We install and look after insulated-panel lines at our customers' works, and we want to build our own equipment for them. We need a gantry foam dispensing machine: a foaming press for polyurethane sandwich panels, with the equipment that meters, mixes and injects the foam.

The panels go into cold stores and truck bodies. A crew of two strips and lays up one mould in about 15 minutes, and a panel cures for 20. Two crews are available. One operator makes the injections standing up and must not carry the weight of the mixing head. Our own fitters erect and service the machine with the hall crane and ordinary tools.

It works indoors at 10 to 35 °C. The site provides dry air, chilled water and, if wanted, a pit. If power fails or someone presses a stop, a closed press must stay closed. Stops must be in reach at the loading places, the mixing head and the metering equipment.

| Target | Value |
|---|---|
| Machines a year | 6 |
| Panel, largest | 1.2 x 5.0 m |
| Panel thickness | 40 to 200 mm (trade sizes) |
| Foam pressure held | 0.18 MPa over the whole mould |
| Output | at least 36 panels in 8 h |
| Load on each mould | 500 kg |
| Mixed liquid | up to 3,000 g/s |
| Mould faces | 40 °C, within 3 h from 20 °C |
| Injection height | at most 1.75 m above the operator's floor |
| Pit depth | at most 0.6 m |
| Hand force on the mixing head | at most 100 N |
| Floor space | 32 x 7.5 m |
| Clear height | 5.0 m above the lowest floor |
| Heaviest single lift | 5 t |
| Supply | 400 V three-phase, 200 A |

**Design reasoning**

**1. Output decides the layout: two levels, four shuttles**

A run is 20 min of curing plus at best 2.5 min to open, exchange, close and inject. That gives 21 runs in 8 h.
- One level makes 21 panels, which is too few.
- Two levels with fixed moulds add 15 min of lay-up to each run: at best 13 runs, 26 panels.
- Two levels with shuttles make 42 at best. While one pair cures, the other pair stands outside, one mould at each end, with a crew at each.

Lower shuttles run on a 1,670 mm gauge and upper ones on 1,930 mm, so that they pass each other. Their axle ends clear by 18 mm.

**2. One stroke from below closes both moulds**

A lift table picks up the lower shuttle, whose edge bars pick up the upper one. The stack closes against a fixed top platen, so the wheels never carry the clamping force. Cylinders on top would still need a second device to lift the upper shuttle. Air bags are cheap force, but the thinnest panels need a stroke of 551 mm.

- The mould is 1,440 x 5,520 mm inside. At 0.18 MPa it pushes with 1.43 MN. Table and loaded shuttles, about 8.3 t, add 0.08 MN.
- Twelve cylinders of 100 mm bore at 210 bar give 12 x 7,854 mm² x 21 MPa = 1.98 MN. A bore of 80 would give 1.27 MN. At 190 bar the total would still do, but each of the four middle portals would have 298 kN for the 299 kN that foam and weight need there.
- At 210 bar the barrel's bore is stressed to 21 MPa x 7.2 = 151 MPa. Each of a cylinder's four tie rods has to hold 41 kN, and is drawn up to 60.
- Cylinders in parallel don't rise evenly. Racks on the table turn four torsion shafts, two along and two across. At 7.5 kN on a tooth, a long shaft's twist lets one end lag by about 2 mm.
- A pilot check valve in each cylinder's own port keeps the clamp shut when power or a hose fails.

**3. Six portals carry the force**

Each portal takes 330 kN. Table beams stand directly under the upper beams, so each portal holds the force of its own two cylinders. Full force bends the beams and ribs and pulls the columns, all S355:

| Piece | Working | Stress |
|---|---|---|
| Upper beam, 400 deep | 118 kNm / 1,201 cm³ | 98 MPa |
| Column, pull only | 165 kN / 3,440 mm² | 48 MPa |
| Lower beam at the cylinder opening | 80.1 kNm / 489 cm³ | 164 MPa |
| Table beam, 120 x 160 x 10 | 44.5 kNm / 213 cm³ | 209 MPa |
| Top rib between portals | 5.3 kNm / 53 cm³ | 100 MPa |

Four portals over the same length would raise the rib's stress to about 280 MPa and its sag nearly eightfold. Weld fatigue, and the bending that the beams' ends put into the columns, must still be worked out before release.

**4. Warm platens that may grow**

Each platen is 59 mm thick: two ground steel skins on water tubes at 200 mm pitch. The hanging platen is insulated from its ribs. Its screws have 1.25 mm of room all round, and from 10 °C it grows 1.1 mm at the farthest one. The long aluminium edge bars grow more than steel, so their outer dowels stand in slots.

**5. Driving the shuttles**

A loaded shuttle weighs about 3.3 t. Reaching 250 mm/s in 2 s takes 0.41 kN, and rolling at 1.5% takes 0.49 kN.
- The drive gives 0.74 kW x 0.7 / 0.25 m/s = 2.1 kN.
- The driven pair of wheels stands at one end and carries only about a fifth of the weight, as the middle pair takes most of it. With friction of 0.15 it grips with about 1.0 kN. That is the real limit, and the 0.90 kN needed, without the energy chain's pull, comes close to it.
- Switches on the track, not motor turns, fix the stopping place, so a slip does no harm.

Lower shuttles have one 0.75 kW gearmotor and a cross shaft. On an upper shuttle that shaft would block the lower one's way, so each driven leg has its own 0.37 kW motor. These are wider than the press opening and sit at the end that stays outside.

**6. Bringing the foam to the mould**

One mixing head travels along one side and reaches all five bays. A fixed head for each mould would multiply heads, hoses and cleaning.
- The carriage's 0.37 kW motor through 20:1 gives 40 Nm, or 1 kN at the 40 mm pinion radius. Bringing 500 kg to 0.29 m/s in 1 s takes 0.15 kN plus rolling.
- A spring balancer carries the head through 1,000 mm of height. A trolley with 490 mm of travel takes the nozzle from 40 mm outside the columns to the mould's inner face.
- A ball detent holds the trolley back. A switch there frees carriage and lift.

Tanks and pumps stand on a floor skid. Two 55 cm³ pumps at 1,470 rpm move 2.7 l/s, about 3 kg/s. Their pipes cross overhead, because floor hoses would lie in the operator's way. For the same reason the skid's supply cable climbs a press column, crosses on top of the pipes and comes down the skid's mast.

**7. Making six a year**

No piece earns its own tooling.
- Frames: laser-cut plate and sawn box tube, welded. Columns and upper beams are built from three plates each, so that a 178 mm beam fits between column flanges 180 mm apart.
- Shafts, wheels, axles and bearing caps: turned C45.
- Cylinders: honed tube, turned ends, chromed rods, four tie rods.
- Racks and pinions: cut to module 4.
- Chain troughs: folded galvanised sheet. Pipes: bent tube.
- Platens: welded, stress-relieved, then ground 0.5 mm on each outer face.

Bought: mixing head, balancer, pumps, gearmotors, bearings, seals, valves, power packs, heater, tempering unit, energy chains, switches and cabinets. The control console, with its controller, inverters and safety relay, is bought too, but isn't part of this layout.

**8. Cables and hoses**

Each shuttle has an energy chain for its motor cable (two on an upper shuttle), earth lead and two water hoses. A fifth, on top of the press, feeds the carriage. Their leads, and those of the track switches, end in junction boxes at the track. Shuttles, carriage, frame and skid each have an earth lead.

**9. Assembly and service**

1. Level and anchor the stub legs; bolt on the welded portals.
2. Lower the finished cylinders into the beams.
3. Bolt the table to the rods; fit racks and torsion shafts, and set the rack shoes.
4. Run in the top platen on 198 mm gauge bars, hold it up on the table with oil from a temporary pump, and stand the two service props under the table. They end 46 mm below it, because they must pass over their pegs. Fill that gap with each prop's 40 mm block and 1 mm shims, which are kept on the pegs in the press, before anyone reaches in. Then pack the platen parallel and weld it.
5. Fit the rails, stands and buffers.
6. Set the chain troughs, then the pair of shuttles inside the press, lower one first, then the pair outside.
7. Mount runway, carriage and head.
8. Place skid and service units; pipe, wire, flush and prove the interlocks.

For service, two props stand under the raised table. Cylinders lift out upward once the table is off.

**10. Check against the brief**

| Target | Verdict |
|---|---|
| 6 machines a year | met for the processes: no piece needs tooling of its own; shop hours are still to be planned |
| Panel size | met for room: 1,440 x 5,520 mm inside; panels cut to other sizes need filler strips in the mould |
| Thickness | met for room: 40 mm with 9 mm of stroke left; openings of 305 and 311 mm take 200. Each thickness needs its own edge bars; only those for 40 are in the model. At 200, foam pushes a long bar outward with 199 kN, and a hold for its top edge must be designed |
| Foam pressure | met by calculation at 210 bar: 1.98 MN in total against 1.51, and at each of the four middle portals 2 x 7,854 mm² x 21 MPa = 330 kN against the 299 or so that foam and weight need. The first press must be tested at this pressure |
| Output | met by calculation: from empty moulds, 36 panels are 18 runs in 465 min, which leaves 5.8 min beside each cure. Lift and shuttles take about 2, so 42 panels would leave only about 0.1 for two injections |
| Mould load 500 kg | to be tested: the motors have force enough, but the wheels' grip is close to its limit. The ramp must be set to 3 s, which lowers the need to 0.76 kN; the chain's pull is still to be added |
| 3,000 g/s | to be tested; the 22 kW motors allow it up to 145 bar, and 2,200 g/s at 200 bar |
| 40 °C in 3 h | to be tested; 12 t of steel takes 80 min at 24 kW before losses, which must be worked out for a 10 °C hall too |
| Injection height | met: 1,564 mm of 1,750, in a pit 480 mm deep of 600 allowed |
| Hand force | to be tested with hoses fitted |
| Floor space | met: 28.4 x 6.6 m of 32 x 7.5 |
| Height | met: 4.45 m of 5.0 |
| Heaviest lift | met: top platen with ribs, about 3.6 t of 5 |
| Supply | not shown: about 190 A with everything running is too near 200 for an estimate; rated and starting currents must be added up |
| Stays shut; stops in reach | staying shut: to be proved at commissioning. Stops: missed at the loading places: each has only one, 825 - 480 = 345 mm above the floor, under the 600 of ISO 13850. It must be raised, and another added across the track |

Weak spots still open:
- At full foam pressure a table beam sags about 1.8 mm and an upper beam bows about 1 mm. The platens take some of that, but panels may come out thicker in the middle. The first press must be measured. We have to ask the buyer for a thickness tolerance; if the bow exceeds it, the table beams must be stiffer.
- Stress-relieving and grinding 6.4 m platens needs an outside shop.
- Skid and service units are laid out level with the press's feet. If they stand on the hall floor beside the pit, the pipe risers must be shortened.
- The tanks are pressure vessels and need inspection before use.
- Fences and light curtains against the moving shuttles and table aren't in the model yet, and must be added.

design.py (build123d, millimetres) builds the pieces and their assembly, and ends with product, the parts list, where each made piece names the folder of its shop programs. Part 1 of 6:

FILE: design.py
"""Two-level shuttle press for polyurethane sandwich panels, with a travelling mixing head and its metering skid.

x runs across the press and y along it; the origin lies on the floor under its middle.
Track, shuttles and torsion shafts are laid out for the far (+y) end and repeated after half a turn.
"""

import math
from collections import defaultdict

from build123d import *


# Portals. Sizes in threes are x, y, z. Rolled I-sections are welded from three plates
PORTAL_PITCH, PORTAL_TOP, COLUMN_X = 1100, 2650, 1120
PORTALS = [(k - 2.5) * PORTAL_PITCH for k in range(6)]
PLATE, STUB_TOP = 20, 480
STUB_PLATE, STUB_WEB, STUB_FLANGE = (150, 280, PLATE), (8, 144, STUB_TOP - 2 * PLATE), (82, 8, STUB_TOP - 2 * PLATE)
ANCHOR_HOLE, STUB_ANCHORS, STAND_ANCHORS, STAND_JACKS = 18.5, (48, 110), (140, 130), (140, 70)  # floor anchors and levelling screws, M16
COLUMN_FOOT, FOOT_BOLTS, COLUMN_Z = (130, 250, PLATE), (32, 40), STUB_TOP + PLATE
COLUMN_WEB, COLUMN_FLANGE = (8, 180, PORTAL_TOP - COLUMN_Z), (100, 10, PORTAL_TOP - COLUMN_Z)
SPAN = 2 * COLUMN_X - COLUMN_WEB[0]
BEAM_WEB, BEAM_FLANGE = (SPAN, 10, 370), (SPAN, 178, 15)
BEAM_Z = PORTAL_TOP - BEAM_WEB[2] - 2 * BEAM_FLANGE[2]
BED_TOP, BED_SIDE, BED_DECK = 805, (SPAN, PLATE, 250), (SPAN, 178, PLATE)

# Clamping cylinders, bore 100 and rod 70, with the cap and tie rods of ISO 6020-2
RAM_X, BORE, ROD, BARREL_D, BARREL_Z = 630, 100, 70, 115, 115
BARREL_L, RAM_BASE, SPIGOT, TIE, DOWN_STOP = BED_TOP - BARREL_Z, (130, 130, 40), 15, 48, (60, 15)
GLAND_D, GLAND_T, GLAND_BOSS, GLAND_SCREWS, GLAND_FLAT = 220, 40, (110, 46), (88, 30), 106
OIL_PORT, BASE_DUCT, GLAND_DUCT = 18, (8.5, 38), (7, 41.5)  # ports M18 x 1.5; bore and radius of the way on to the piston
CORD, CAP_RING, CAP_RING_AT, ROD_RING, ROD_RING_AT = 3, 95, 7, 69, 11  # O-rings, squeezed 20%
PISTON_Z, PISTON_L, PISTON_SOCKET, PISTON_SINK = BARREL_Z + SPIGOT + DOWN_STOP[1], 85, 18, 46
# Seals and guide rings: bore, outside, width, height of the groove in the piston or gland
PISTON_SEAL, PISTON_GUIDE = (85, BORE, 10, 50), (97, BORE, 25, 8)
ROD_GUIDE, ROD_SEAL, WIPER = (ROD, 73, 25, 29), (ROD, 85, 10, 58), (ROD, 78, 5, 76)  # the frame's flexing puts up to 42 MPa on the guide rings, which bear 100
SEAL_SQUEEZE = 0.9

# Pipe fittings by their fine thread: across flats, length of the stud. Washers to ISO 7089: bore, outside, thickness
FITTINGS, WASHERS = {18: (24, 12), 22: (27, 14)}, {12: (13, 24, 2.5), 14: (15, 28, 2.5)}
HOLDING_VALVE, VALVE_TAIL, PILOT_PORT = (60, 30, 32), 90, (50, 0, 44)

# Lift table
TABLE_Z, TABLE_END, TABLE_BEAM, ROD_PAD = 1040, 2930, (1500, 120, 160), (150, 25, 5)
ROD_L = TABLE_Z - ROD_PAD[1] - (PISTON_Z + PISTON_L - PISTON_SOCKET)
END_CAP_T, TABLE_END_BEAM = 5, (1200, *TABLE_BEAM[1:])
STRINGER, STRINGERS, WIDE_STRINGER, WIDE_STRINGER_X = (100, 5500, 100), (-700, 0, 700), (300, 2 * (TABLE_END - END_CAP_T), 100), 400
TABLE_STRIP, WIDE_STRIP_X = (50, STRINGER[1], 15), 115
TABLE_TOP = TABLE_Z + TABLE_BEAM[2] + STRINGER[2] + TABLE_STRIP[2]
CONE, CONE_LAND, CONE_SHANK, CONE_SLOT, CONE_RELIEF = (24, 10, 12), 5, 25, (25, 38), 36  # centring cones: foot, tip, height
CONE_POST = (40, 40, STRINGER[2] + TABLE_STRIP[2] - 2)
PROP, PROP_PEG, PROP_STORE_X = (50, 5, 740), (28, 40), COLUMN_X + 33
PROP_BLOCK, PROP_SHIM, PROP_SHIMS = (80, 80, 40), (80, 80, 1), 8  # they fill the 46 between a prop and the fully raised table

# Racks, pinions and torsion shafts; keys to DIN 6885, pillow blocks UCP206
MODULE, TEETH, BACKLASH, RACK_BAR = 4, 20, 0.3, 30
TOOTH_PITCH, PITCH_R, PITCH_LINE = math.pi * MODULE, MODULE * TEETH / 2, RACK_BAR - MODULE
PINION_HUB, SEAT, JOURNAL, KEY, KEY_DEPTH = (60, 20), 30, 25, (8, 7), (4, 3.3)
KEY_L = {SEAT: 40, JOURNAL: 80}  # by the shaft: short in wheels and pinions, long in gearboxes
LIFT_RACK_L, LIFT_RACK_GAPS, LIFT_RACK_SCREWS = 870, 58, (790, 840)
PILLOW_H, PILLOW_BOLTS, PILLOW_FOOT = 42.9, 60.5, (165, 48, 17)
JOURNAL_L, JOURNAL_SOCKET, JOURNAL_TEETH, JOURNAL_BEARING, TORSION_PIN = 230, 80, 130, 200, 45
MID_JOURNAL_L, TORSION_TUBE = 260, (50, 10)
OUTRIGGER, PILLOW_STAND, RACK_BLOCK = (60, 420, 40), (180, 60, 100), (40, 80, 100)
CROSS_RACK_X, CROSS_Y, CROSS_Z = 300, TABLE_END + PITCH_LINE + PITCH_R, BED_TOP + OUTRIGGER[2] + PILLOW_H
LONG_X, LONG_RACK_Y, LONG_Z = 220, 2635, BED_TOP + PILLOW_STAND[2] + PILLOW_H
CROSS_RACK_Z, LONG_RACK_Z = CROSS_Z - 48 * TOOTH_PITCH, LONG_Z - 52 * TOOTH_PITCH
TUBE_SHORT_OF_RACK = JOURNAL_TEETH - JOURNAL_SOCKET
LONG_RACK_X = LONG_X - PITCH_R - PITCH_LINE
# A bronze shoe behind each rack keeps it in mesh up to the teeth's own 7.5 kN, which press on it with 2.7
RACK_SHOE, SHOE_STUD, SHOE_RELIEF, SHOE_PLAY, SHOE_ROOM = (40, 12), (20, 82), (16, 5), 0.2, 25
SHOE_LUG, SHOE_LUG_OFFSET, SHOE_POST, SHOE_POST_Z = (40, 130, 70), 35, (40, 50, 230), 750
RACK_GUARD, GUARD_COLLAR = (76, 3, 535), (150, 100, 8)

# Heated platens: two skins on water tubes
PLATEN_W, PLATEN_L, SKIN_PLATE, SKIN_GRINDING, CORE, RIM, EAR_H = 1550, 6400, 15, 0.5, 30, 10, 60
SKIN_T = SKIN_PLATE - SKIN_GRINDING
PLATEN_T = 2 * SKIN_T + CORE
SKIN = (PLATEN_W - 2 * RIM, PLATEN_L - 2 * RIM, SKIN_T)
WATER_TUBE, WATER_WALL, RIB_PITCH = (50, 5600, CORE), 3, 200
WATER_TUBES = RIBS = [(k - 3.5) * RIB_PITCH for k in range(8)]
HEADER_Y, DIVIDER = (WATER_TUBE[1] + WATER_TUBE[0]) / 2, (8, WATER_TUBE[0], CORE)
PLUG_WELD, PLUG_WELDS = 32, [(x, y) for x in WATER_TUBES for y in range(-2700, 2701, 600)]
HALF_HEADER_X, WATER_PORTS = (SKIN[0] + DIVIDER[0]) / 4, (HEADER_Y, HEADER_Y + WATER_TUBE[0])
LOWER_Z, UPPER_Z = 1330, 1700
RIB_FOOT, RIB_WEB, RIB_CAP, INSULATION_T = (110, PLATEN_L / 2, 12), (8, PLATEN_L, 86), (50, PLATEN_L / 2, 10), 15  # flanges in two lengths, butt-welded
RIB_FOOT_LAND, RIB_CAP_LAND, RIB_EDGE = 90, 24, 4  # a flange tapers from its land to its edges, as far as the wheel bevels it
RIB_PACKER = (RIB_CAP[0], BEAM_FLANGE[1], 4)
BOARD_L, BOARD_SCREWS = 1066, 250  # the insulation is laid in six boards, each with one row of screws
BOARDS = [(k - 2.5) * BOARD_L for k in range(6)]
TOP_Z = BEAM_Z - RIB_PACKER[2] - RIB_FOOT[2] - RIB_WEB[2] - RIB_CAP[2] - INSULATION_T - PLATEN_T
RIB_SCREW_X, RIB_SCREW_Y = 28, [y + math.copysign(BOARD_SCREWS, y) for y in BOARDS]
HANGING_POINTS = [(x - math.copysign(RIB_SCREW_X, y), y) for x in RIBS for y in RIB_SCREW_Y]
PANEL = 40  # the thinnest; the edge bars set it, and carry the clamping force until the foam rises
STACK = PLATEN_T + PANEL
CABLE_WAY = (26, 14, RIM)  # hole, and bore and length of its bush
EDGE_BAR, EDGE_BAR_X, SHOT_HOLES = (40, 5600, PANEL), 740, (-2200, -1100, -300, 300, 1100, 2200)
END_BAR_Y, SHOT_HOLE, SHOT_MOUTH, VENT, VENTS = (EDGE_BAR[1] - EDGE_BAR[0]) / 2, 21, 31, 4.5, range(-2750, 2751, 500)
DOWEL, DOWEL_OUT, DOWEL_SLOT, LONG_DOWELS, SHORT_DOWEL_X = (16, 50), 14, (16.5, 21), range(-2700, 2701, 1350), 400
UPPER_RISE = TOP_Z - UPPER_Z - STACK
LOWER_RISE = UPPER_RISE + UPPER_Z - LOWER_Z - STACK
STROKE = LOWER_RISE + LOWER_Z - TABLE_TOP

# Shuttle legs and wheels; bearings 6205-2RS C3, on seats m5 and N7
TRAVEL, LEG_Y, INNER_RAIL, OUTER_RAIL, RAIL_TOP = 7730, 3050, 835, 965, 1055
WHEEL_D, WHEEL_W, WHEEL_HUB, FLANGE_D, FLANGE_GAP, AXLE_SHOULDER, BEARING = 125, 50, 40, 140, 34, 29.5, (25, 52, 15)
FLANGE_MOUTH = 44  # the flanges find the rail from 7 to either side
AXLE_Z, BEARING_SEAT = RAIL_TOP + WHEEL_D / 2, JOURNAL + 0.015
HOUSING, HOUSING_WALL, HOUSING_DROP, LEG_T, LEG_PLATE_T, LEG_W = (90, 160, 255), 8, WHEEL_D / 2 - 5, 20, 15, 300
HOUSING_TOP, LEG_TOP = HOUSING[2] - HOUSING_DROP, UPPER_Z - AXLE_Z - LEG_PLATE_T
CAP_D, CAP_T, CAP_SPIGOT, CAP_SCREW_R = 94, 10, 62, 38
FLARE, WAIST, HOUSING_LID_T = 28, 290, 8
KNEE = WAIST + (LEG_W - HOUSING[1]) / 2 / math.tan(math.radians(FLARE))
LEG_OUTLINE = [(HOUSING[1] / 2, HOUSING_TOP + HOUSING_LID_T), (HOUSING[1] / 2, WAIST), (LEG_W / 2, KNEE), (LEG_W / 2, LEG_TOP)]
GUSSET_T, LEG_GUSSET, FOOT_GUSSET, FOOT_GUSSET_Y, CHEEK_HOLES = 8, (90, 90), (60, 75), 74, [(105, 430), (105, 470)]
GUSSETS = [(k / 3 - 0.5) * (LEG_W - GUSSET_T) for k in range(4)]
LANDING_BLOCK, LANDING_X = (30, 80, PANEL - LEG_PLATE_T - 13), 793
EAR_W, EAR_WALL, LOWER_EAR, UPPER_EAR, EAR_SCREWS = 70, 10, 110, 235, (40, 85)
EAR_CELLS = [(k - 1.5) * EAR_W for k in range(4)]
SHOE, SHOE_SLOT, GUIDE_PIN, GUIDE_Y, EYE, EYE_Z = (60, 100, 50), (FLANGE_GAP, 20), (20, 605), -170, (50, 115, 10), -25
SHOE_BORE, SHOE_PIN_Z, GUIDE_PIN_Z = GUIDE_PIN[0] - 0.1, 17, 2  # heights above the rail

# Gearmotors: centre distance, output axis to motor flange, motor diameter, motor length. All sizes have one output flange
SIDE_DRIVE, MIDDLE_DRIVE, STIRRER_DRIVE = (50, 270, 138, 250), (63, 270, 156, 290), (40, 110, 120, 215)
GEAR_FLANGE, GEAR_BOLTS, GEAR_X, SLEEVE, COLLAR = (10, 140, 115), (58, 45), 125, (40, 92), 12
DRIVE_HANGER, GEAR_SHAFT_L, DRIVE_TUBE, DRIVE_PIN, INNER_AXLE_L = (10, 150, 290), 440, (35, 5), 25, 140
DRIVE_TUBE_L = INNER_RAIL - INNER_AXLE_L - GEAR_SHAFT_L / 2 + 4 * DRIVE_PIN

# Track
TRACK_X, RAIL = (INNER_RAIL + OUTER_RAIL) / 2, 30
RAIL_Z = RAIL_TOP - RAIL
# The rails are screwed on from inside their beams, through holes that leave room to line them up
RAIL_HOLE, DRIVER_HOLE = 13, 21
RAIL_SCREWS = {"Press": range(-2640, 2641, 880), "Short": range(-1400, 1401, 700), "Long": range(-2050, 2151, 700)}
PRESS_BEAM, SHORT_BEAM, LONG_BEAM, TRACK_WALL = (200, 5740, 200), (200, 3430, 100), (200, 4650, 100), 8
TRACK_END = PRESS_BEAM[1] / 2 + SHORT_BEAM[1] + LONG_BEAM[1]
RAIL_PAD, RAIL_PAD_BOLTS = (290, 160, PLATE), 122
JOINT_PLATE, JOINT_BOLTS = (320, 15, PRESS_BEAM[2] - SHORT_BEAM[2]), (-75, -25, 25, 75)
PEDESTAL_PITCH = 1375
PEDESTALS = [3550 + k * PEDESTAL_PITCH for k in range(6)]
STANDS = [PEDESTALS[k] for k in (0, 2, 3, 5)]  # the beam spans the other two pedestals, until they are grouted on the site's floor
PEDESTAL_POST, PEDESTAL_PLATE, PEDESTAL_BOLTS = (160, 160, RAIL_Z - SHORT_BEAM[2] - COLUMN_Z), (260, 260, PLATE), (105, 105)
PEDESTAL_GUSSET, PEDESTAL_GUSSET_X = (10, 150, 300), 62
STAND_BASE, STAND_WIDTHS, STAND_DEPTHS, STAND_T, STAND_SIDE_X = (360, 520, PLATE), (350, 210), (480, 160), 8, 80  # widths and depths at foot and head
STAND_LEAN = math.degrees(math.atan((STAND_DEPTHS[0] - STAND_DEPTHS[1]) / 2 / STUB_WEB[2]))
STAND_FACE_L = round(STUB_WEB[2] / math.cos(math.radians(STAND_LEAN)) - STAND_T / 2)
BUFFER, TRACK_STOP = (75, 50), (230, 15, 260)
# At the press a striker on the driven leg meets a buffer 5 past home, 40 before anything else would touch
HOME_BUFFER_X, HOME_BUFFER_Z, OVERRUN, BUFFER_BRACKET, STRIKER_T = 150, 1000, 5, (90, 20, 110), 20
STRIKER = [(-33, -HOUSING_DROP), (45, -HOUSING_DROP), (45, -155), (122, -155), (122, -HOUSING_DROP), (60, 60), (-33, 60)]
SWITCH_PLATE, BOX_PLATE, SWITCH_TOP, SWITCH_Z, SWITCH_Y = (6, 280, 150), (6, 280, 340), 1000, 900, HOUSING[1] / 2
SWITCH_HOLES = [(-15, 10), (15, 70), (15, 10), (-15, 70)]  # 30 x 60 to EN 50041
SWITCH_SCREWS = SWITCH_HOLES[:2]
SWITCH_TAB, SLOW_DOWN = (6, 60, 150), 430  # from slow-down to stop switch; the ramp takes 250 of it
MIDDLE_SWITCH_Y, DRIP_LOOP_Z = 55, 670
STOP_BUTTON, STOP_TAB, STOP_SCREWS, STATION_STOP, MAST_STOP_Z = (60, 80, 80), (6, 80, 215), 27, (8200, 825), 1400  # emergency stops
SWITCH_BODY, SWITCH_STROKE, JUNCTION_BOX, JUNCTION_Z, JUNCTION_SCREWS = (30, 40, 80), 6, (100, 250, 160), 670, 100
SWITCH_H = AXLE_Z - HOUSING_DROP - SWITCH_Z  # to the top of the pressed roller
TABLE_SWITCH_PLATE, HEIGHT_SENSOR, HEIGHT_SENSOR_Z, SENSOR_SCREWS = (6, 80, 170), (30, 50, 55), 15, [(-15, 10), (15, 45)]
GLANDS = {13: 24, 17: 30, 25: 40, 35: 60}  # cable glands M20, M25, M32 and M50: thickest cable, and size over the nut
JUNCTION_GLANDS = {13: [(30 * i, 28 * j - 18) for j in range(-3, 4) for i in (0, -1, 1)], 17: [(32 * i, 100) for i in (-1, 0, 1)]}
STARTER_GLANDS = {13: [(36 * i, 36 * j + 10) for j in range(4) for i in (0, -1, 1)], 17: [(50, -105)], 25: [(-30, -40), (30, -40)], 35: [(0, -105)]}
EARTH_DROP, FRAME_EARTH, SKID_EARTH, LUG = 60, (1058, 60), (-580, 1520), (2, 34)  # earth screws; thickness and reach of a lug

# Energy chains and their troughs; a trough is folded in two halves to clear the brake's ram
CHAIN_W, CHAIN_H, CHAIN_SIDE, CHAIN_PITCH, CHAIN_NOSE, CHAIN_SCREWS = 226, 60, 16, 90, 40, 60
CHAIN_Z, UPPER_CHAIN_X, LOWER_CHAIN_X = 1165, 1228, 450
SAG = [-16.5 * (1 - (k / 21) ** 2) for k in range(22)]  # slope of each link behind the moving end
UPPER_TOW, LOWER_TOW, CHAIN_SLACK = (415, 8, 140), (240, 8, 200), 1000
CHAIN_Y = LEG_Y + HOUSING[1] / 2 + STRIKER_T + UPPER_TOW[1]
TROUGH_W, TROUGH_H, TROUGH_T, TROUGH_LIP, TROUGH_L, TROUGH_Y, TROUGH_Z = CHAIN_W + 5, 230, 2, 18, 920, 3050, 490
TROUGH_SECTIONS, ANCHOR_JOINT, LOWER_TROUGH_JOINT, TROUGH_SCREWS = 12, 6, 3, (60, 16)
TROUGH_LINE = [(x + TROUGH_T / 2, z + TROUGH_T / 2) for x, z in ((0, 0), (TROUGH_W / 2, 0), (TROUGH_W / 2, TROUGH_H - TROUGH_T), (TROUGH_W / 2 + TROUGH_LIP, TROUGH_H - TROUGH_T))]
STRUT, TROUGH_CLEAT, POST_BASE, TROUGH_CLAMP = (350, 50, 12), (10, 4, 205), (280, 200, 10), (40, 35, 10)
TROUGH_POST, CLAMP_X = (50, 50, TROUGH_Z - STRUT[2] - POST_BASE[2]), (TROUGH_W + TROUGH_CLAMP[0]) / 2 + TROUGH_T
LONG_STRUT = (460, 36, STRUT[2])
SPLICE_LINE, SPLICE_H, SPLICE_Z = [(TROUGH_T / 2, -28), (TROUGH_T / 2, 32), (14, 32)], 180, TROUGH_H / 2
SPLICED_SECTIONS, SPLICE_BOLT_Y, SPLICE_BOLT_Z = 3, 17, (SPLICE_Z - 75, SPLICE_Z + 75)
GLIDE_L, GLIDE_Z, GLIDE_JOINTS, GLIDE_RAMP, RAMP_SLOPE, TRAY_BRIDGE = 2300, 759, (3, 5, 7), 100, 20, (16, 8, 30)  # the tray under the upper run
SAG_END = (CHAIN_NOSE + sum(CHAIN_PITCH * math.cos(math.radians(a)) for a in SAG), sum(CHAIN_PITCH * math.sin(math.radians(a)) for a in SAG))
SHUTTLE_BEND_R = (CHAIN_Z + SAG_END[1] - TROUGH_Z - TROUGH_T - CHAIN_H / 2) / 2
TOP_CHAIN_X, TOP_BEND_R, TOP_LINKS, TOP_TAIL, TOP_ANCHOR_Y = -85, 316, 24, 5, 200
BEARER, TRAY_H, TRAY_T, END_TRAY_L = (550, 60, 50), 60, 3, PORTAL_PITCH + 100  # the tray's three lengths meet on the bearers
GLIDE_W = CHAIN_W + 20  # the shuttle steers the upper run, so it has more room than the lower
TRAY_LINE, GLIDE_LINE = [[(s * (w + TRAY_T) / 2, z) for s, z in ((-1, TRAY_H), (-1, TRAY_T / 2), (1, TRAY_T / 2), (1, TRAY_H))] for w in (TROUGH_W, GLIDE_W)]

# Runway and carriage
RUNWAY_X, RUNWAY_GAUGE, RUNWAY_L = -885, 80, 5760
RUNWAY_FLANGE, RUNWAY_WEB, RUNWAY_BOLTS, RUNWAY_TRACK = (120, RUNWAY_L, 12), (8, RUNWAY_L, 136), (38, -55), (370, RUNWAY_L, 15)
RUNWAY_Z = PORTAL_TOP + 2 * RUNWAY_FLANGE[2] + RUNWAY_WEB[2]
RUNWAY_TOP, RUNWAY_STOP, RUNWAY_BUFFER = RUNWAY_Z + RUNWAY_TRACK[2], (140, 15, 145), 85
STOP_FOOT, STOP_Y, STOP_BOLTS = (RUNWAY_TRACK[0], 60, 15), (-2850, 2830), 150
ROLLER_STOP, ROLLER_BUFFER, ROLLER_BUFFER_X = (RUNWAY_TRACK[0], 30, 45), (30, 20), 168
TRACK_RACK_X, TRACK_RACK_GAPS, TRACK_RACK_SCREWS, TRACK_RACK_HOLE = -770, 400, range(-2400, 2401, 480), 10.5
CARRIAGE_Y, CARRIAGE_REACH, FRAME_TUBE, FRAME_WALL, FRAME_Y = 1100, 2450, 50, 4, 160
FRONT_X, TAIL_X, SILL_Z, DECK_Z = -1100, 150, 2900, 3250
CHEEK_T, CHEEK_GAP, CHEEK_HALF, ROLLER_D, ROLLER_Y, ROLLER_STUD = 20, 10, 350, 62, 265, 32
CHEEK_X = RUNWAY_TRACK[0] / 2 + CHEEK_GAP
REAR_X = RUNWAY_X + CHEEK_X + CHEEK_T
ROLLERS = [(-ROLLER_Y, RUNWAY_TOP + ROLLER_D / 2), (ROLLER_Y, RUNWAY_TOP + ROLLER_D / 2), (0, RUNWAY_Z - ROLLER_D / 2 - 0.6)]
CARRIAGE_AXLE_Z = RUNWAY_TOP + PITCH_LINE + PITCH_R
CHEEK_STEPS = [(95, PORTAL_TOP + 20), (220, RUNWAY_Z - 65), (CHEEK_HALF, RUNWAY_TOP)]  # half width and lower edge of tongue, middle and arms
CHEEK_PAD, CHEEK_BOLTS, BUMPER = (20, 420, 68), [(y, SILL_Z - drop) for y in (-180, 180) for drop in (17, 51)], (40, ROLLER_Y - FRAME_Y, 36)
SIDE_PANEL, CARRIAGE_DECK = (160, 6, DECK_Z - SILL_Z - 2 * FRAME_TUBE), (790, 2 * FRAME_Y + 36, 6)
# The jib hangs from a knee: a post, a short arm and a brace at 45 degrees, whose lower edge leaves the post at BRACE_Z
JIB_Z, JIB_TIP, JIB_WALL, KNEE_Z, BRACE_Z = 3330, -1740, 6, 3455, 3320
JIB_POST, JIB_ARM, JIB_RIB_T = (80, 80, KNEE_Z - DECK_Z - CARRIAGE_DECK[2]), (290, 80, 40), 20
JIB, JIB_BRACE = (FRONT_X - (JIB_Z - BRACE_Z) - JIB_TIP, 80, 80), ((KNEE_Z - BRACE_Z) * math.sqrt(2), 80, 60)
ACCUMULATOR_X, VALVE_BOX_X, MANIFOLD_X, DECK_SCREWS = -870, -680, -380, 90
MANIFOLD, MANIFOLD_PORTS, HOSE_TAIL = (90, 370, 170), range(-90, 161, 50), 100
VALVE_BOX, OIL_TAILS, LIQUID_TAILS, OIL_TAIL, SAFETY_BLOCK = (150, 360, 120), (40, 90), MANIFOLD_PORTS[-2:], 40, (70, 70, 90)
HORN_AT, HORN_LEGS, HORN_RISE, HORN_KNOB, HORN_SLEEVE = (-980, 115), (620, 270), 33, (56, 45), (35, 3, 170)
HORN_SADDLE, HORN_SADDLES = (40, 270, 10), (-1250, -1060)
HORN_PATH = [(0, 0, 0), (-HORN_LEGS[0], 0, 0), (-HORN_LEGS[0] - HORN_LEGS[1] * math.cos(math.radians(HORN_RISE)), 0, HORN_LEGS[1] * math.sin(math.radians(HORN_RISE)))]
CARRIAGE_TOW, TERMINAL_PLATE, TERMINAL_X = (260, 8, 160), (100, 6, 290), -560

# Trolley on a size 20 profile rail, spring balancer and mixing head
ROPE_X, INSERTION, SLIDE_BLOCK, SLIDE_H, SLIDE_SCREWS = -1660, 490, (78, 44, 25), 30, (18, 16)
SLIDE_RAIL, SLIDE_RAIL_SCREWS, SLIDE_STOP = (INSERTION + SLIDE_BLOCK[0], 20, 17.5), range(-240, 241, 60), (10, 50, 28)
HANGER_TOP, HANGER_W, HOOK_Z, DRUM_DROP, DRUM_R = (76, 60, 5), 100, 3160, 215, 70
BALANCER, BALANCER_X, SPRING_CASE = (150, 200, 200), -38, (150, 75)
# Drawn back, the trolley is held with 36 N and more by a ball in a notch, and a proximity switch frees carriage and lift
PARK_X, PARK_LUG, PARK_NOTCH, PARK_RAMP, PARK_SWITCH, PARK_SWITCH_DROP, SENSING_GAP = -22, (36, 12, 130), 3, (8, 4), (12, 65), 32, 2.5
PLUNGER_GAP, HANGER_T = 0.6, 8
BALL_PLUNGER_D = 12  # thread, M
BALL_PLUNGER_L = 26  # body length, without the nose
BALL_PLUNGER_NOSE = 8  # ball diameter
BALL_PLUNGER_S = 2.5  # stroke; the nose stands out as far
BALL_PLUNGER_SLOT = 0  # screwdriver slot's width; 0 with a hexagon socket
BALL_PLUNGER_HEX = 6  # hexagon socket across flats; 0 with a slot
BALL_PLUNGER_DEEP = 4.8  # depth of the slot or socket
NOZZLE_Z, NOZZLE, HEAD_LIFT, HEAD_BACK, HEAD_SCREWS = 1110, (20, 545), 1000, -80, (26, 26)
HEAD_PLATE_T, HEAD_PLATE = 8, [(55, -50), (55, 105), (125, 150), (125, 200), (55, 245)]
HEAD_EYE, YOKE_Y, YOKE_Z, YOKE_SCREWS, HEAD_STRAP = 95, 92, 300, (-14, 14), (40, 8, 335)  # the eye stands over the centre of mass, so the nozzle hangs level
HEAD_ARM = (HEAD_STRAP[0], 2 * (YOKE_Y + HEAD_STRAP[1]), 20)
HOSE_BLOCK, HOSE_BLOCK_TOP, CHAMBER, CHAMBER_X = (140, 110, 40), 165, (110, 110, 160), 230
HEAD_PORTS, HEAD_TAIL_TOP, HEAD_GAUGE = [(x, y) for y in (-36, 36) for x in (-54, -18, 18, 54)], 310, (150, -30, 130)
HEAD_PIPING_W, HEAD_PIPES, HEAD_PIPE_ENDS = 30, (48, 94, 140), (-55, 245)
INJECTOR_D, INJECTOR_Z = 50, 15
INJECTOR_SCREWS = [HEAD_PIPE_ENDS[1] + x for x in (-14, 14)]
CLEANER_SWITCH, OUTLET_SWITCH, HEAD_LEAD_Z = (20, 0, -80), (315, 0, 65), 185
BUTTON_BOX, BUTTON_BOX_Z, BUTTON_SCREWS = (110, 130, 210), 35, (70, 220)
HANDLE, HANDLE_Z, HANDLE_HALF, HANDLE_LEGS, HANDLE_RISE = (20, 2, 80), 175, 105, (100, 160), 62
HANDLE_SIDE = [(0, 0), (-HANDLE_LEGS[0], 0), (-HANDLE_LEGS[0] - HANDLE_LEGS[1] * math.cos(math.radians(HANDLE_RISE)), HANDLE_LEGS[1] * math.sin(math.radians(HANDLE_RISE)))]
HANDLE_PATH = [(x, -HANDLE_HALF, z) for x, z in HANDLE_SIDE] + [(x, HANDLE_HALF, z) for x, z in reversed(HANDLE_SIDE)]

# Metering skid
SKID_X, SKID_Y, SKID_W, SKID_L, SKID_TOP, SKID_APRON = -3425, 50, 1840, 3300, 260, 600
SKID_TUBE, SKID_DECK_T, SKID_RUNNER, SKID_FOOT = (80, 120), 8, (1700, 140, 15), (140, 140, 117)
TANK_X, TANK_Y, TANK_D, TANK_T, TANK_Z, TANK_H = 500, -390, 530, 4, 640, 740
TANK_MID_R, KNUCKLE = (TANK_D - TANK_T) / 2, 78
TANK_BOTTOM_LINE, TANK_TOP_LINE = [(21, 2), (60, 2), (TANK_MID_R, 57), (TANK_MID_R, 150)], [(145, 2), (180, 2), (TANK_MID_R, 24), (TANK_MID_R, 125)]
TANK_NECK, LID_D, LID_T, LID_BOLT_R, LID_PORT, LID_VALVES, GASKET_T = (324, 8, 40), 460, 20, 205, -140, 95, 2
LID_GASKET = (356, 2 * LID_BOLT_R - 12)
TANK_FLOOR_Z, TANK_FLANGE_Z = TANK_Z - TANK_BOTTOM_LINE[-1][1], TANK_Z + TANK_H + TANK_TOP_LINE[-1][1] + TANK_NECK[2]
JACKET, JACKET_RING_T, JACKET_PORTS = (590, 2, 610), 4, [(190, 40), (10, 570)]  # water in and out: angle and height
SOCKET, SOCKET_HOLE, SPARE_PORT, LID_GAUGE, LID_VENT = (32, 16, 3), 25, (-120, 665), (80, -115), (125, -60)
TANK_LEG, TANK_LEG_R, TANK_LEG_ANGLES = (50, 70, TANK_FLANGE_Z - SKID_TOP), 322, (-90, 30, 150)
OUTLET, OUTLET_PATH = (48, 3, 120), [(0, 0, 0), (0, 0, -170), (0, 250, -170)]
PROBE_BRACKET, PROBE_R, PROBE_ANGLES = (100, 60, 4), 335, (-128, -35)
PROBE_BOX, PROBE_Z, POCKET, POCKET_BORE, POCKET_R = (60, 80, 85), 42, (16, 80), (8.5, 74), 300  # the pockets reach through the jacket into the liquid
OUTLET_VALVE_L, SIGHT_COCK, SIGHT_COCK_AT = 120, (36, 36, 45), (TANK_LEG[1] / 2 + PROBE_BRACKET[0] / 2 + 12, -TANK_LEG_R, 500)
STIRRER_STUB, STIRRER_TUBE_L, PADDLE = 100, 720, (260, 60, 6)
COOLER_X, COOLER_Y, COOLER, COOLER_Z, COOLER_END, INLET_BLOCK = 90, -570, (114, 3, 760), 785, (150, 6), (60, 60, 60)
# 19 tubes (0.68 m2) and the jacket (1 m2) take 3 kW at 12 K; a pump puts in 1.4 kW circulating, and 2 kW with its shots
COOLER_TUBE, TUBE_PITCH, COOLER_PORTS = (15, 1, COOLER[2] + 2 * COOLER_END[1]), 22, (35, COOLER[2] - 35)
BONNET_H, BONNET_ROOM = 36, 28
COOLER_IN_Z, COOLER_OUT_Z = COOLER_Z - COOLER_END[1] - BONNET_ROOM, COOLER_Z + COOLER[2] + COOLER_END[1] + BONNET_ROOM
TEMPERING, TEMPERING_Y, TEMPERING_BOLTS = (400, 550, 700), 980, (140, 300)
COOLER_TO_TANK, COOLER_STAY = (TANK_X - COOLER_X, TANK_Y - COOLER_Y), (40, 8)
CLADDING, CLADDING_ARC, CLADDING_NOTCH = (116.4, 1, 740), 310, (50, 50)  # a notch's angle and depth
PIPE, PIPE_R = (28, 3), 90
COOLER_PIPE_PATH = [(0, 0, 0), (0, 0, 260), (190, 0, 260)]  # a hose goes on over the lid, so that this lifts off
PUMP_Y, PUMP_POST, PUMP_TABLE, PUMP_BOLTS, PUMP_AXIS = 440, (160, 160, 365), (320, 260, 12), (130, 60), 190
HEAD_PACK, HEAD_PACK_Y, HEAD_PACK_BOLTS = (450, 500, 530), 340, (190, 275)
# Motors IEC 180 and 132 with flange B5: diameter, length, flange, pitch circle, bolt
BIG_MOTOR, SMALL_MOTOR, MOTOR_FLANGE, MOTOR_NECK, PACK_MOTOR_Y = (355, 640, 350, 300, 16), (260, 390, 300, 265, 12), 15, 80, 60
STARTER_BOX, STARTER_POST, STARTER_Z = (150, 300, 400), (60, 60, 1100), 1300
MAST_X, MAST, MAST_ARM, PIPE_REST = -2985, (60, 60, 2940), (217, 60, 60), (10, 540, 40)
PIPE_STRAP, STRAP_SCREWS, OIL_PIPE_D, OIL_PIPE_Y, OIL_RUN_Z, BRIDGE_LEAD_Y = (6, 420, 40), 195, 18, 140, 2125, 170
BRIDGE_Y, BRIDGE_Z, RISER_X, RISER_Z, DROP_X, DROP_Z, LAGGING_D = 1400, 4375, -2700, 2080, 530, 2950, 56
BRIDGE_PIPES, BRIDGE_HALF = (-90, -30, 30, 90), (DROP_X - RISER_X) / 2
RISER_PATH = [(0, 0, 0), (0, 0, BRIDGE_Z - RISER_Z), (BRIDGE_HALF, 0, BRIDGE_Z - RISER_Z)]
DROP_PATH = [(0, 0, 0), (0, 0, BRIDGE_Z - DROP_Z), (-BRIDGE_HALF, 0, BRIDGE_Z - DROP_Z)]
BULKHEAD, BULKHEAD_UP = (RISER_X - MAST_X - MAST[0] / 2 + 45, 260, 8), 30
POST_BEARER, PRESS_POST, PRESS_POST_Y = (60, PORTAL_PITCH + 160, 60), (60, 60, 1500), -240
PRESS_POST_X, STRAP_SPACER = LAGGING_D / 2 + PIPE_REST[0] + PRESS_POST[0] / 2, (14, 2.5, LAGGING_D)
CONDUIT, CONDUIT_Y, CONDUIT_PATH = (76, 3, 160), 240, [(0, 0, 0), (0, 0, 1260), (250, 0, 1260)]
CONDUIT_X = RISER_X - (LAGGING_D + CONDUIT[0]) / 2 - PIPE_REST[0]
AIR_PIPE, AIR_PIPE_AT, AIR_HEADER_Z, AIR_VALVE_L = (28, 3, 2070), (250, 650), 1710, 90
BLOW_OFF, OIL_DROPS = (315, 150), {-1: (140, 2020), 1: (65, 1750)}  # where these pipes turn down: x and height
STANDPIPE_FOOT = (60, 60, 10)
CONDUIT_BUSH = (CONDUIT[0] - 2 * CONDUIT[1], 62, 15)
POWER_PACK, POWER_PACK_AT, HEATER, HEATER_AT = (700, 1200, 620), (1900, 0), (600, 800, 950), (1900, 1900)
CABINET, CABINET_AT = (500, 700, 1150), (1900, 1050)
DUCT, DUCT_WALL, DUCT_X, DUCT_Y, SLEEPER = (100, 6000, 40), 3, -1290, -3800, (240, 60, 8)
SLEEPER_HOLE, SLEEPER_ANCHOR_X = 11, -80  # for a floor anchor M10

ON = (Align.CENTER, Align.CENTER, Align.MIN)
X, Y, Z = Vector(1, 0, 0), Vector(0, 1, 0), Vector(0, 0, 1)
SIDES = (-1, 1)
GRUBS = [X.rotate(Axis.Z, 60 * s) for s in SIDES]  # the two set screws of a bearing insert


# ---------------------------------------------------------------- features that many pieces share


def corners(a, b):
    return [(i * a, j * b) for i in SIDES for j in SIDES]


def circle_of(radius, count, start=0):
    return [(radius * math.cos(a), radius * math.sin(a)) for a in (math.radians(start + 360 * k / count) for k in range(count))]


def toward(point, way):
    """The place at point whose z axis looks along way."""
    return Location(Plane(point, x_dir=Y if abs(way.X) > 0.9 else X - way * way.X, z_dir=way))


def holes(d, points, way=Z, depth=None):
    """Drills the piece being built along way: right through, or from each point to a depth."""
    with Locations(*[toward(p, way) for p in points]):
        Cylinder(d / 2, depth or 2000, align=ON if depth else Align.CENTER, mode=Mode.SUBTRACT)


def boss(d, length, points, way=Z):
    """Adds a round to the piece being built, from each point along way."""
    with Locations(*[toward(p, way) for p in points]):
        Cylinder(d / 2, length, align=ON)


def pad(size, *points, mode=Mode.ADD):
    """Adds a block to the piece being built, standing on each point."""
    with Locations(*points):
        Box(*size, align=ON, mode=mode)


def countersinks(points, way, d, mouth):
    """Holes in the piece being built, sunk from each point along way."""
    holes(d, points, way)
    with Locations(*[toward(p, way) for p in points]):
        Cone(mouth / 2, d / 2, (mouth - d) / 2, align=ON, mode=Mode.SUBTRACT)


def radial(angle):
    return X.rotate(Axis.Z, angle)


def wall_holes(d, ports):
    """Drills the shell being built at each (angle, height)."""
    for angle, z in ports:
        holes(d, [(0, 0, z)], radial(angle), 400)


def round_bar(d, length):
    with BuildPart() as piece:
        Cylinder(d / 2, length, align=ON)
    return piece.part


def flat(size):
    with BuildPart() as piece:
        Box(*size, align=ON)
    return piece.part


def box_tube(size, wall, axis):
    """Rectangular hollow section along axis, with outer corners of 1.5 walls, standing on z = 0."""
    k = "XYZ".index(axis)
    ways, (length, w, h) = [(X, Y, Z)[(k + i) % 3] for i in range(2)], [size[(k + i) % 3] for i in range(3)]
    with BuildPart() as piece:
        with BuildSketch(Plane((0, 0, size[2] / 2), x_dir=ways[1], z_dir=ways[0])):
            RectangleRounded(w, h, 1.5 * wall)
            RectangleRounded(w - 2 * wall, h - 2 * wall, 0.5 * wall, mode=Mode.SUBTRACT)
        extrude(amount=length / 2, both=True)
    return piece.part


def round_tube(d, wall, length):
    with BuildPart() as piece:
        Cylinder(d / 2, length, align=ON)
        Cylinder(d / 2 - wall, length, align=ON, mode=Mode.SUBTRACT)
    return piece.part


def end_cap(w, h):
    """Shuts a hollow section of that size, and leaves a step all round for the weld."""
    with BuildPart() as cap:
        with BuildSketch():
            RectangleRounded(w - 5, h - 5, 10)
        extrude(amount=END_CAP_T)
    return cap.part


def shaped(outline, thickness, plane):
    """A plate of that outline, with its middle on plane."""
    with BuildPart() as piece:
        with BuildSketch(plane):
            Polygon(*outline, align=None)
        extrude(amount=thickness / 2, both=True)
    return piece.part


def both_sides(half):
    return half + [(-a, b) for a, b in reversed(half)]


def turned(profile):
    """Revolves a closed profile of (diameter, z) about z."""
    with BuildPart() as piece:
        with BuildSketch(Plane.XZ):
            Polygon(*[(d / 2, z) for d, z in profile], align=None)
        revolve(axis=Axis.Z)
    return piece.part


def shaft(start, *steps):
    """A stepped shaft along z from start; each step is (diameter, where it ends). Both ends have a lead-in."""
    profile, z = [], start
    for d, end in steps:
        profile, z = profile + [(d, z), (d, end)], end
    first, last = steps[0][0], steps[-1][0]
    return turned([(0, start), (first - 2, start), (first, start + 1), *profile[1:-1], (last, z - 1), (last - 2, z), (0, z)])


def sheet_section(line, thickness, radius):
    """Sheet of one thickness along its middle line, with that inside radius at each bend."""
    with BuildSketch() as section:
        with BuildLine():
            FilletPolyline(*line, radius=radius + thickness / 2)
        trace(line_width=thickness)
    return section.sketch


def bent_tube(path, d, wall, radius):
    with BuildPart() as piece:
        with BuildLine() as middle:
            FilletPolyline(*path, radius=radius)
        with BuildSketch(Plane(path[0], z_dir=Vector(path[1]) - Vector(path[0]))):
            Circle(d / 2)
            Circle(d / 2 - wall, mode=Mode.SUBTRACT)
        sweep(path=middle.wire())
    return piece.part


def key_slot(d, z):
    """The room of a parallel key on the +x side of a shaft along z."""
    with BuildPart() as slot:
        with BuildSketch(Plane.YZ.offset(d / 2 - KEY_DEPTH[0])):
            with Locations((0, z)):
                SlotOverall(KEY_L[d], KEY[0], rotation=90)
        extrude(amount=KEY[1])
    return slot.part


def hub_keyway(d):
    """Broaches the keyway on the +x side of the bore of the piece being built."""
    Box(d / 2 + KEY_DEPTH[1], KEY[0], 400, align=(Align.MIN, Align.CENTER, Align.CENTER), mode=Mode.SUBTRACT)


def rack(length, gaps):
    """A rack along z with its back on x = 0; the first half tooth stands at z = 0."""
    slope, edge = math.tan(math.radians(20)), []
    mouth, floor = TOOTH_PITCH / 4 + MODULE * slope, TOOTH_PITCH / 4 - 1.25 * MODULE * slope
    for z in ((k + 0.5) * TOOTH_PITCH for k in range(gaps)):
        edge += [(RACK_BAR, z - mouth), (RACK_BAR - 2.25 * MODULE, z - floor), (RACK_BAR - 2.25 * MODULE, z + floor), (RACK_BAR, z + mouth)]
    return shaped([(0, 0), (RACK_BAR, 0), *edge, (RACK_BAR, length), (0, length)], RACK_BAR, Plane.XZ)


# ---------------------------------------------------------------- portals


def floor_plate(size, anchors, jacks):
    """Levelled on its screws, then grouted and drawn down by the site's floor anchors."""
    with BuildPart() as plate:
        Box(*size, align=ON)
        holes(ANCHOR_HOLE, corners(*anchors))
        holes(16, jacks)
    return plate.part


def stub_jacks():
    return [(0, s * STUB_ANCHORS[1]) for s in SIDES]


def make_stub_base():
    return floor_plate(STUB_PLATE, STUB_ANCHORS, stub_jacks())


def make_stub_web():
    return flat(STUB_WEB)


def make_stub_flange():
    return flat(STUB_FLANGE)


def make_stub_head():
    with BuildPart() as plate:
        Box(*STUB_PLATE, align=ON)
        holes(17.5, corners(*FOOT_BOLTS))
    return plate.part


def make_column_foot():
    with BuildPart() as plate:
        Box(*COLUMN_FOOT, align=ON)
        holes(16, corners(*FOOT_BOLTS))
    return plate.part


def make_column_web():
    return flat(COLUMN_WEB)


def make_column_flange():
    return flat(COLUMN_FLANGE)


def make_beam_web():
    return flat(BEAM_WEB)


def make_beam_lower_flange():
    return flat(BEAM_FLANGE)


def make_beam_top_flange():
    with BuildPart() as plate:
        Box(*BEAM_FLANGE, align=ON)
        holes(13.5, [(RUNWAY_X + a + b, RUNWAY_BOLTS[1]) for a, b in corners(RUNWAY_GAUGE, RUNWAY_BOLTS[0])])
    return plate.part


def make_bed_side():
    return flat(BED_SIDE)


def make_bed_deck():
    """Top of a lower crossbeam: two cylinders hang through it, and the rail beams stand on it."""
    with BuildPart() as plate:
        Box(*BED_DECK, align=ON)
        with BuildSketch():
            with Locations((-RAM_X, 0), (RAM_X, 0)):
                RectangleRounded(RAM_BASE[0] + 6, RAM_BASE[1] + 6, 6)
        extrude(amount=PLATE, mode=Mode.SUBTRACT)
        holes(12, [(s * RAM_X + x, y) for s in SIDES for x, y in corners(*GLAND_SCREWS)])
        holes(16, [(a + b, 0) for a, b in corners(TRACK_X, RAIL_PAD_BOLTS)])
        holes(8, [FRAME_EARTH])
    return plate.part


# ---------------------------------------------------------------- cylinders


def ring(bore, outside, width, z=0):
    return turned([(bore, z), (outside, z), (outside, z + width), (bore, z + width)])


def spigot(way):
    """Profile of a cap's spigot from its shoulder, with the O-ring's groove and a lead-in."""
    d, root = BORE - 0.1, BORE - 1.6 * CORD
    steps = [(d, 0), (d, CAP_RING_AT - 2), (root, CAP_RING_AT - 2), (root, CAP_RING_AT + 2), (d, CAP_RING_AT + 2), (d, SPIGOT - 2), (d - 2, SPIGOT)]
    return [(a, way * z) for a, z in steps]


def make_cylinder_base():
    """The lowered table rests through its pistons on the middle boss."""
    with BuildPart() as base:
        pad(RAM_BASE, (0, 0, -RAM_BASE[2]))
        add(turned([(0, 0), *spigot(1), (DOWN_STOP[0], SPIGOT), (DOWN_STOP[0], SPIGOT + DOWN_STOP[1]), (0, SPIGOT + DOWN_STOP[1])]))
        holes(17, corners(TIE, TIE))
        holes(OIL_PORT, [(-RAM_BASE[0] / 2, 0, -RAM_BASE[2] / 2)], X, RAM_BASE[0] / 2 - BASE_DUCT[1] + 6)
        holes(BASE_DUCT[0], [(-BASE_DUCT[1], 0, SPIGOT)], -Z, SPIGOT + RAM_BASE[2] / 2)
    return base.part


def make_cylinder_barrel():
    """Honed tube with a lead-in for the seals at each end."""
    return turned([(BORE + 2, 0), (BARREL_D, 0), (BARREL_D, BARREL_L), (BORE + 2, BARREL_L), (BORE, BARREL_L - 3), (BORE, 3)])


def make_cylinder_gland():
    top, bore = GLAND_T + GLAND_BOSS[1], ROD + 0.3
    with BuildPart() as gland:
        add(turned([(bore + 2, -SPIGOT), *spigot(-1)[::-1], (GLAND_D, 0), (GLAND_D, GLAND_T - 1), (GLAND_D - 2, GLAND_T), (GLAND_BOSS[0], GLAND_T),
                    (GLAND_BOSS[0], top - 3), (GLAND_BOSS[0] - 6, top), (bore, top), (bore, 1 - SPIGOT)]))
        for groove in (ROD_GUIDE, ROD_SEAL, WIPER):
            add(ring(*groove), mode=Mode.SUBTRACT)
        holes(16, corners(TIE, TIE))
        holes(15.5, corners(*GLAND_SCREWS))  # wide, so that the cylinder can be set under its pad
        pad((GLAND_D, GLAND_D, GLAND_T), (-GLAND_FLAT - GLAND_D / 2, 0, 0), mode=Mode.SUBTRACT)
        holes(OIL_PORT, [(-GLAND_FLAT, 0, GLAND_T / 2)], X, FITTINGS[OIL_PORT][1] + 6)
        holes(GLAND_DUCT[0] - 0.5, [(-GLAND_FLAT, 0, GLAND_T / 2)], X, GLAND_FLAT - GLAND_DUCT[1])
        holes(GLAND_DUCT[0], [(-GLAND_DUCT[1], 0, -SPIGOT)], Z, SPIGOT + GLAND_T / 2 + 6)
    return gland.part


def make_piston():
    d, seat = BORE - 0.3, PISTON_L - PISTON_SOCKET
    with BuildPart() as piston:
        add(turned([(32, 0), (d - 2, 0), (d, 1), (d, PISTON_L - 1), (d - 2, PISTON_L), (ROD + 0.1, PISTON_L), (ROD + 0.1, seat), (21, seat), (21, PISTON_SINK), (32, PISTON_SINK)]))
        for groove in (PISTON_GUIDE, PISTON_SEAL, (ROD, ROD + 1.6 * CORD, 4, seat + ROD_RING_AT - 2)):
            add(ring(*groove), mode=Mode.SUBTRACT)
    return piston.part


def make_piston_rod():
    with BuildPart() as rod:
        add(turned([(0, 0), (ROD - 4, 0), (ROD, 5), (ROD, ROD_L - 5), (ROD - 4, ROD_L), (0, ROD_L)]))  # lead-ins for the seals
        holes(20, [(0, 0, 0)], Z, 44)
        holes(16, [(0, 0, ROD_L)], -Z, 36)
    return rod.part


# ---------------------------------------------------------------- lift table and torsion shafts


def make_table_beam():
    with BuildPart() as beam:
        add(box_tube(TABLE_BEAM, 10, "X"))
        holes(25, [(s * RAM_X, 0) for s in SIDES])  # the key reaches the rods' screws through these
    return beam.part

def make_table_end_beam():
    with BuildPart() as beam:
        add(box_tube(TABLE_END_BEAM, 10, "X"))
        holes(10, [(s * CROSS_RACK_X, 0, CROSS_RACK_Z + z - TABLE_Z) for s in SIDES for z in LIFT_RACK_SCREWS], Y, TABLE_BEAM[1])
    return beam.part


def make_table_stringer():
    return box_tube(STRINGER, 6, "Y")


def make_wide_stringer():
    return box_tube(WIDE_STRINGER, 5, "Y")


def make_table_beam_cap():
    return end_cap(*TABLE_BEAM[1:])


def make_stringer_cap():
    return end_cap(*STRINGER[::2])


def make_wide_stringer_cap():
    return end_cap(*WIDE_STRINGER[::2])


def make_table_strip():
    return flat(TABLE_STRIP)


def make_rod_pad():
    """Wide enough to bear under both webs of a table beam."""
    d, floor, socket = ROD_PAD
    return turned([(ROD + 3, -socket), (d, -socket), (d, floor), (17.5, floor), (17.5, 0), (ROD + 1, 0), (ROD + 1, 1 - socket)])


def make_rack_block():
    with BuildPart() as block:
        Box(*RACK_BLOCK, align=ON)
        holes(10, [(0, -15, RACK_BLOCK[2] / 2 + z - sum(LIFT_RACK_SCREWS) / 2) for z in LIFT_RACK_SCREWS], X)
    return block.part


def make_lift_rack():
    with BuildPart() as bar:
        add(rack(LIFT_RACK_L, LIFT_RACK_GAPS))
        holes(11, [(0, 0, z) for z in LIFT_RACK_SCREWS], X)
    return bar.part


def make_rack_shoe():
    """Its face lies on z = 0. It is screwed up to a feeler gauge with a tommy bar, and locked by a nut."""
    (d, head), (stud, end), (neck, relief) = RACK_SHOE, SHOE_STUD, SHOE_RELIEF
    with BuildPart() as shoe:
        add(turned([(0, 0), (d - 2, 0), (d, 1), (d, head), (neck, head), (neck, head + relief), (stud, head + relief), (stud, end - 2), (stud - 4, end), (0, end)]))
        holes(5.5, [(0, 0, head / 2)], X)
    return shoe.part


def make_shoe_lug():
    with BuildPart() as lug:
        pad(SHOE_LUG, (0, SHOE_LUG_OFFSET, -PILLOW_H))
        holes(SHOE_STUD[0], [(0, 0, 0)], X)
    return lug.part


def make_shoe_post():
    with BuildPart() as post:
        pad(SHOE_POST, (0, 0, SHOE_POST_Z - LONG_Z))
        holes(SHOE_STUD[0], [(0, 0, 0)], X)
    return post.part


def make_cone_post():
    with BuildPart() as post:
        Box(*CONE_POST, align=ON)
        holes(DOWEL[0], [(0, 0, CONE_POST[2])], -Z, CONE_SHANK + 10)
    return post.part


def make_centring_cone():
    (foot, tip, height), shank = CONE, DOWEL[0] + 0.05
    return turned([(0, -CONE_SHANK), (shank - 2, -CONE_SHANK), (shank, 1 - CONE_SHANK), (shank, 0), (foot, 0), (foot, CONE_LAND), (tip, height), (0, height)])


def make_service_prop():
    """Two stand on pegs under the raised table while anyone works there; each takes 37 kN, and would buckle at 150."""
    return round_tube(*PROP)


def make_prop_peg():
    return round_bar(*PROP_PEG)


def prop_packing(size):
    """Laid between a prop's top and the table; the hole clears the peg's weld while it is stored there."""
    with BuildPart() as plate:
        Box(*size, align=ON)
        holes(PROP_PEG[0] + 8, [(0, 0)])
    return plate.part


def make_prop_block():
    return prop_packing(PROP_BLOCK)


def make_prop_shim():
    return prop_packing(PROP_SHIM)


def make_pinion():
    base, tip, root = PITCH_R * math.cos(math.radians(20)), PITCH_R + MODULE, PITCH_R - 1.25 * MODULE

    def involute(r):
        return math.tan(math.acos(base / r)) - math.acos(base / r)

    def flank(r, side, flare=0):
        a = side * ((TOOTH_PITCH / 2 - BACKLASH) / (2 * PITCH_R) + involute(PITCH_R) - involute(max(r, base)) + flare / r)
        return r * math.cos(a), r * math.sin(a)

    radii = [base + (tip - base) * k / 5 for k in range(6)]
    with BuildSketch() as tooth:
        with BuildLine():
            for side in SIDES:
                Polyline(flank(root - 1, side, 0.6), flank(root, side, 0.6), flank(root + 1, side, 0.2), flank(base, side))
                Spline(*[flank(r, side) for r in radii])
            ThreePointArc(flank(tip, -1), (tip, 0), flank(tip, 1))
            Line(flank(root - 1, -1, 0.6), flank(root - 1, 1, 0.6))
        make_face()
    with BuildPart() as pinion:
        Cylinder(PINION_HUB[0] / 2, PINION_HUB[1], align=ON)
        with BuildSketch(Plane.XY.offset(PINION_HUB[1])):
            Circle(root)
            with PolarLocations(0, TEETH, 180 / TEETH):
                add(tooth.sketch)
        extrude(amount=RACK_BAR)
        holes(SEAT, [(0, 0)])
        hub_keyway(SEAT)
        holes(8, [(0, 0, PINION_HUB[1] / 2 + 2)], X, PINION_HUB[0])
    return pinion.part


def make_end_journal():
    with BuildPart() as journal:
        add(shaft(0, (SEAT - 0.3, JOURNAL_SOCKET), (SEAT - 0.03, JOURNAL_L)))
        add(key_slot(SEAT, JOURNAL_TEETH - PINION_HUB[1] / 2), mode=Mode.SUBTRACT)
        holes(10, [(0, 0, JOURNAL_SOCKET - TORSION_PIN)], X)
    return journal.part


def make_mid_journal():
    half = MID_JOURNAL_L / 2
    with BuildPart() as journal:
        add(shaft(-half, (SEAT - 0.3, JOURNAL_SOCKET - half), (SEAT - 0.03, half - JOURNAL_SOCKET), (SEAT - 0.3, half)))
        holes(10, [(0, 0, s * (half - JOURNAL_SOCKET + TORSION_PIN)) for s in SIDES], X)
    return journal.part


def pinned_tube(section, length, pin, inset):
    with BuildPart() as tube:
        add(round_tube(*section, length))
        holes(pin, [(0, 0, inset), (0, 0, length - inset)], X)
    return tube.part


def torsion_length(way):
    """From the middle journal to the end journal on that side."""
    return LONG_RACK_Y - TUBE_SHORT_OF_RACK - way * PORTALS[2] - MID_JOURNAL_L / 2 + JOURNAL_SOCKET


def make_cross_torsion_tube():
    return pinned_tube(TORSION_TUBE, 2 * (CROSS_RACK_X - TUBE_SHORT_OF_RACK), 10, TORSION_PIN)


def make_short_torsion_tube():
    return pinned_tube(TORSION_TUBE, torsion_length(-1), 10, TORSION_PIN)


def make_long_torsion_tube():
    return pinned_tube(TORSION_TUBE, torsion_length(1), 10, TORSION_PIN)


def make_pillow_stand():
    with BuildPart() as stand:
        Box(*PILLOW_STAND, align=ON)
        holes(14, [(s * PILLOW_BOLTS, 0, PILLOW_STAND[2]) for s in SIDES], -Z, 24)
    return stand.part


def make_outrigger():
    """Carries a cross shaft's pillow block, whose middle is the origin."""
    with BuildPart() as arm:
        pad(OUTRIGGER, (0, 94 - OUTRIGGER[1] / 2, 0))
        holes(14, [(0, s * PILLOW_BOLTS) for s in SIDES])
    return arm.part


def make_table_switch_plate():
    with BuildPart() as plate:
        pad(TABLE_SWITCH_PLATE, (-TABLE_SWITCH_PLATE[0] / 2, 0, 0))
        holes(5, [(0, y, TABLE_Z - SWITCH_H - BED_TOP + z) for y, z in SWITCH_SCREWS] + [(0, -y, HEIGHT_SENSOR_Z + z) for y, z in SENSOR_SCREWS], X)
    return plate.part


def make_guard_collar():
    with BuildPart() as plate:
        pad(GUARD_COLLAR, ((GUARD_COLLAR[0] - GUARD_COLLAR[1]) / 2, 0, 0))
        holes(60, [(0, 0)])
    return plate.part


def make_guard_cap():
    return ring(7, RACK_GUARD[0], RACK_GUARD[1])


def make_rack_guard():
    return round_tube(*RACK_GUARD)


# ---------------------------------------------------------------- platens


def skin(slot=None, slots=()):
    """Its outer face is ground flat and parallel once the platen is welded and stress-relieved."""
    with BuildPart() as plate:
        with BuildSketch():
            Rectangle(*SKIN[:2])
            for point in slots:
                with Locations(point):
                    SlotOverall(slot[1], slot[0], rotation=90, mode=Mode.SUBTRACT)
        extrude(amount=SKIN_T)
    return plate.part


def make_platen_skin():
    """A shuttle's mould face. The edge bars stand in it on their dowels, and grow from the middle as they warm."""
    with BuildPart() as face:
        add(skin(DOWEL_SLOT, [(s * EDGE_BAR_X, y) for s in SIDES for y in LONG_DOWELS if y]))
        holes(DOWEL_SLOT[0], [(s * EDGE_BAR_X, 0) for s in SIDES] + corners(SHORT_DOWEL_X, END_BAR_Y))
    return face.part


def make_under_skin():
    """Its slots take the cones of the table, or those of the mould below."""
    with BuildPart() as back:
        add(skin(CONE_SLOT, [(0, s * END_BAR_Y) for s in SIDES]))
        holes(PLUG_WELD, PLUG_WELDS)  # welded full and ground flush; the weld metal is not drawn
    return back.part


def make_top_skin():
    with BuildPart() as face:
        add(skin())
        holes(CONE_RELIEF, [(0, s * END_BAR_Y) for s in SIDES])
    return face.part


def make_hanging_skin():
    with BuildPart() as back:
        add(skin())
        holes(PLUG_WELD, PLUG_WELDS)
        holes(10, HANGING_POINTS)
    return back.part


def make_water_tube():
    return box_tube(WATER_TUBE, WATER_WALL, "Y")


def make_return_header():
    with BuildPart() as header:
        add(box_tube((SKIN[0], WATER_TUBE[0], CORE), WATER_WALL, "X"))
        holes(19, [(x, 0, CORE / 2) for x in WATER_TUBES], Y, WATER_TUBE[0])
    return header.part
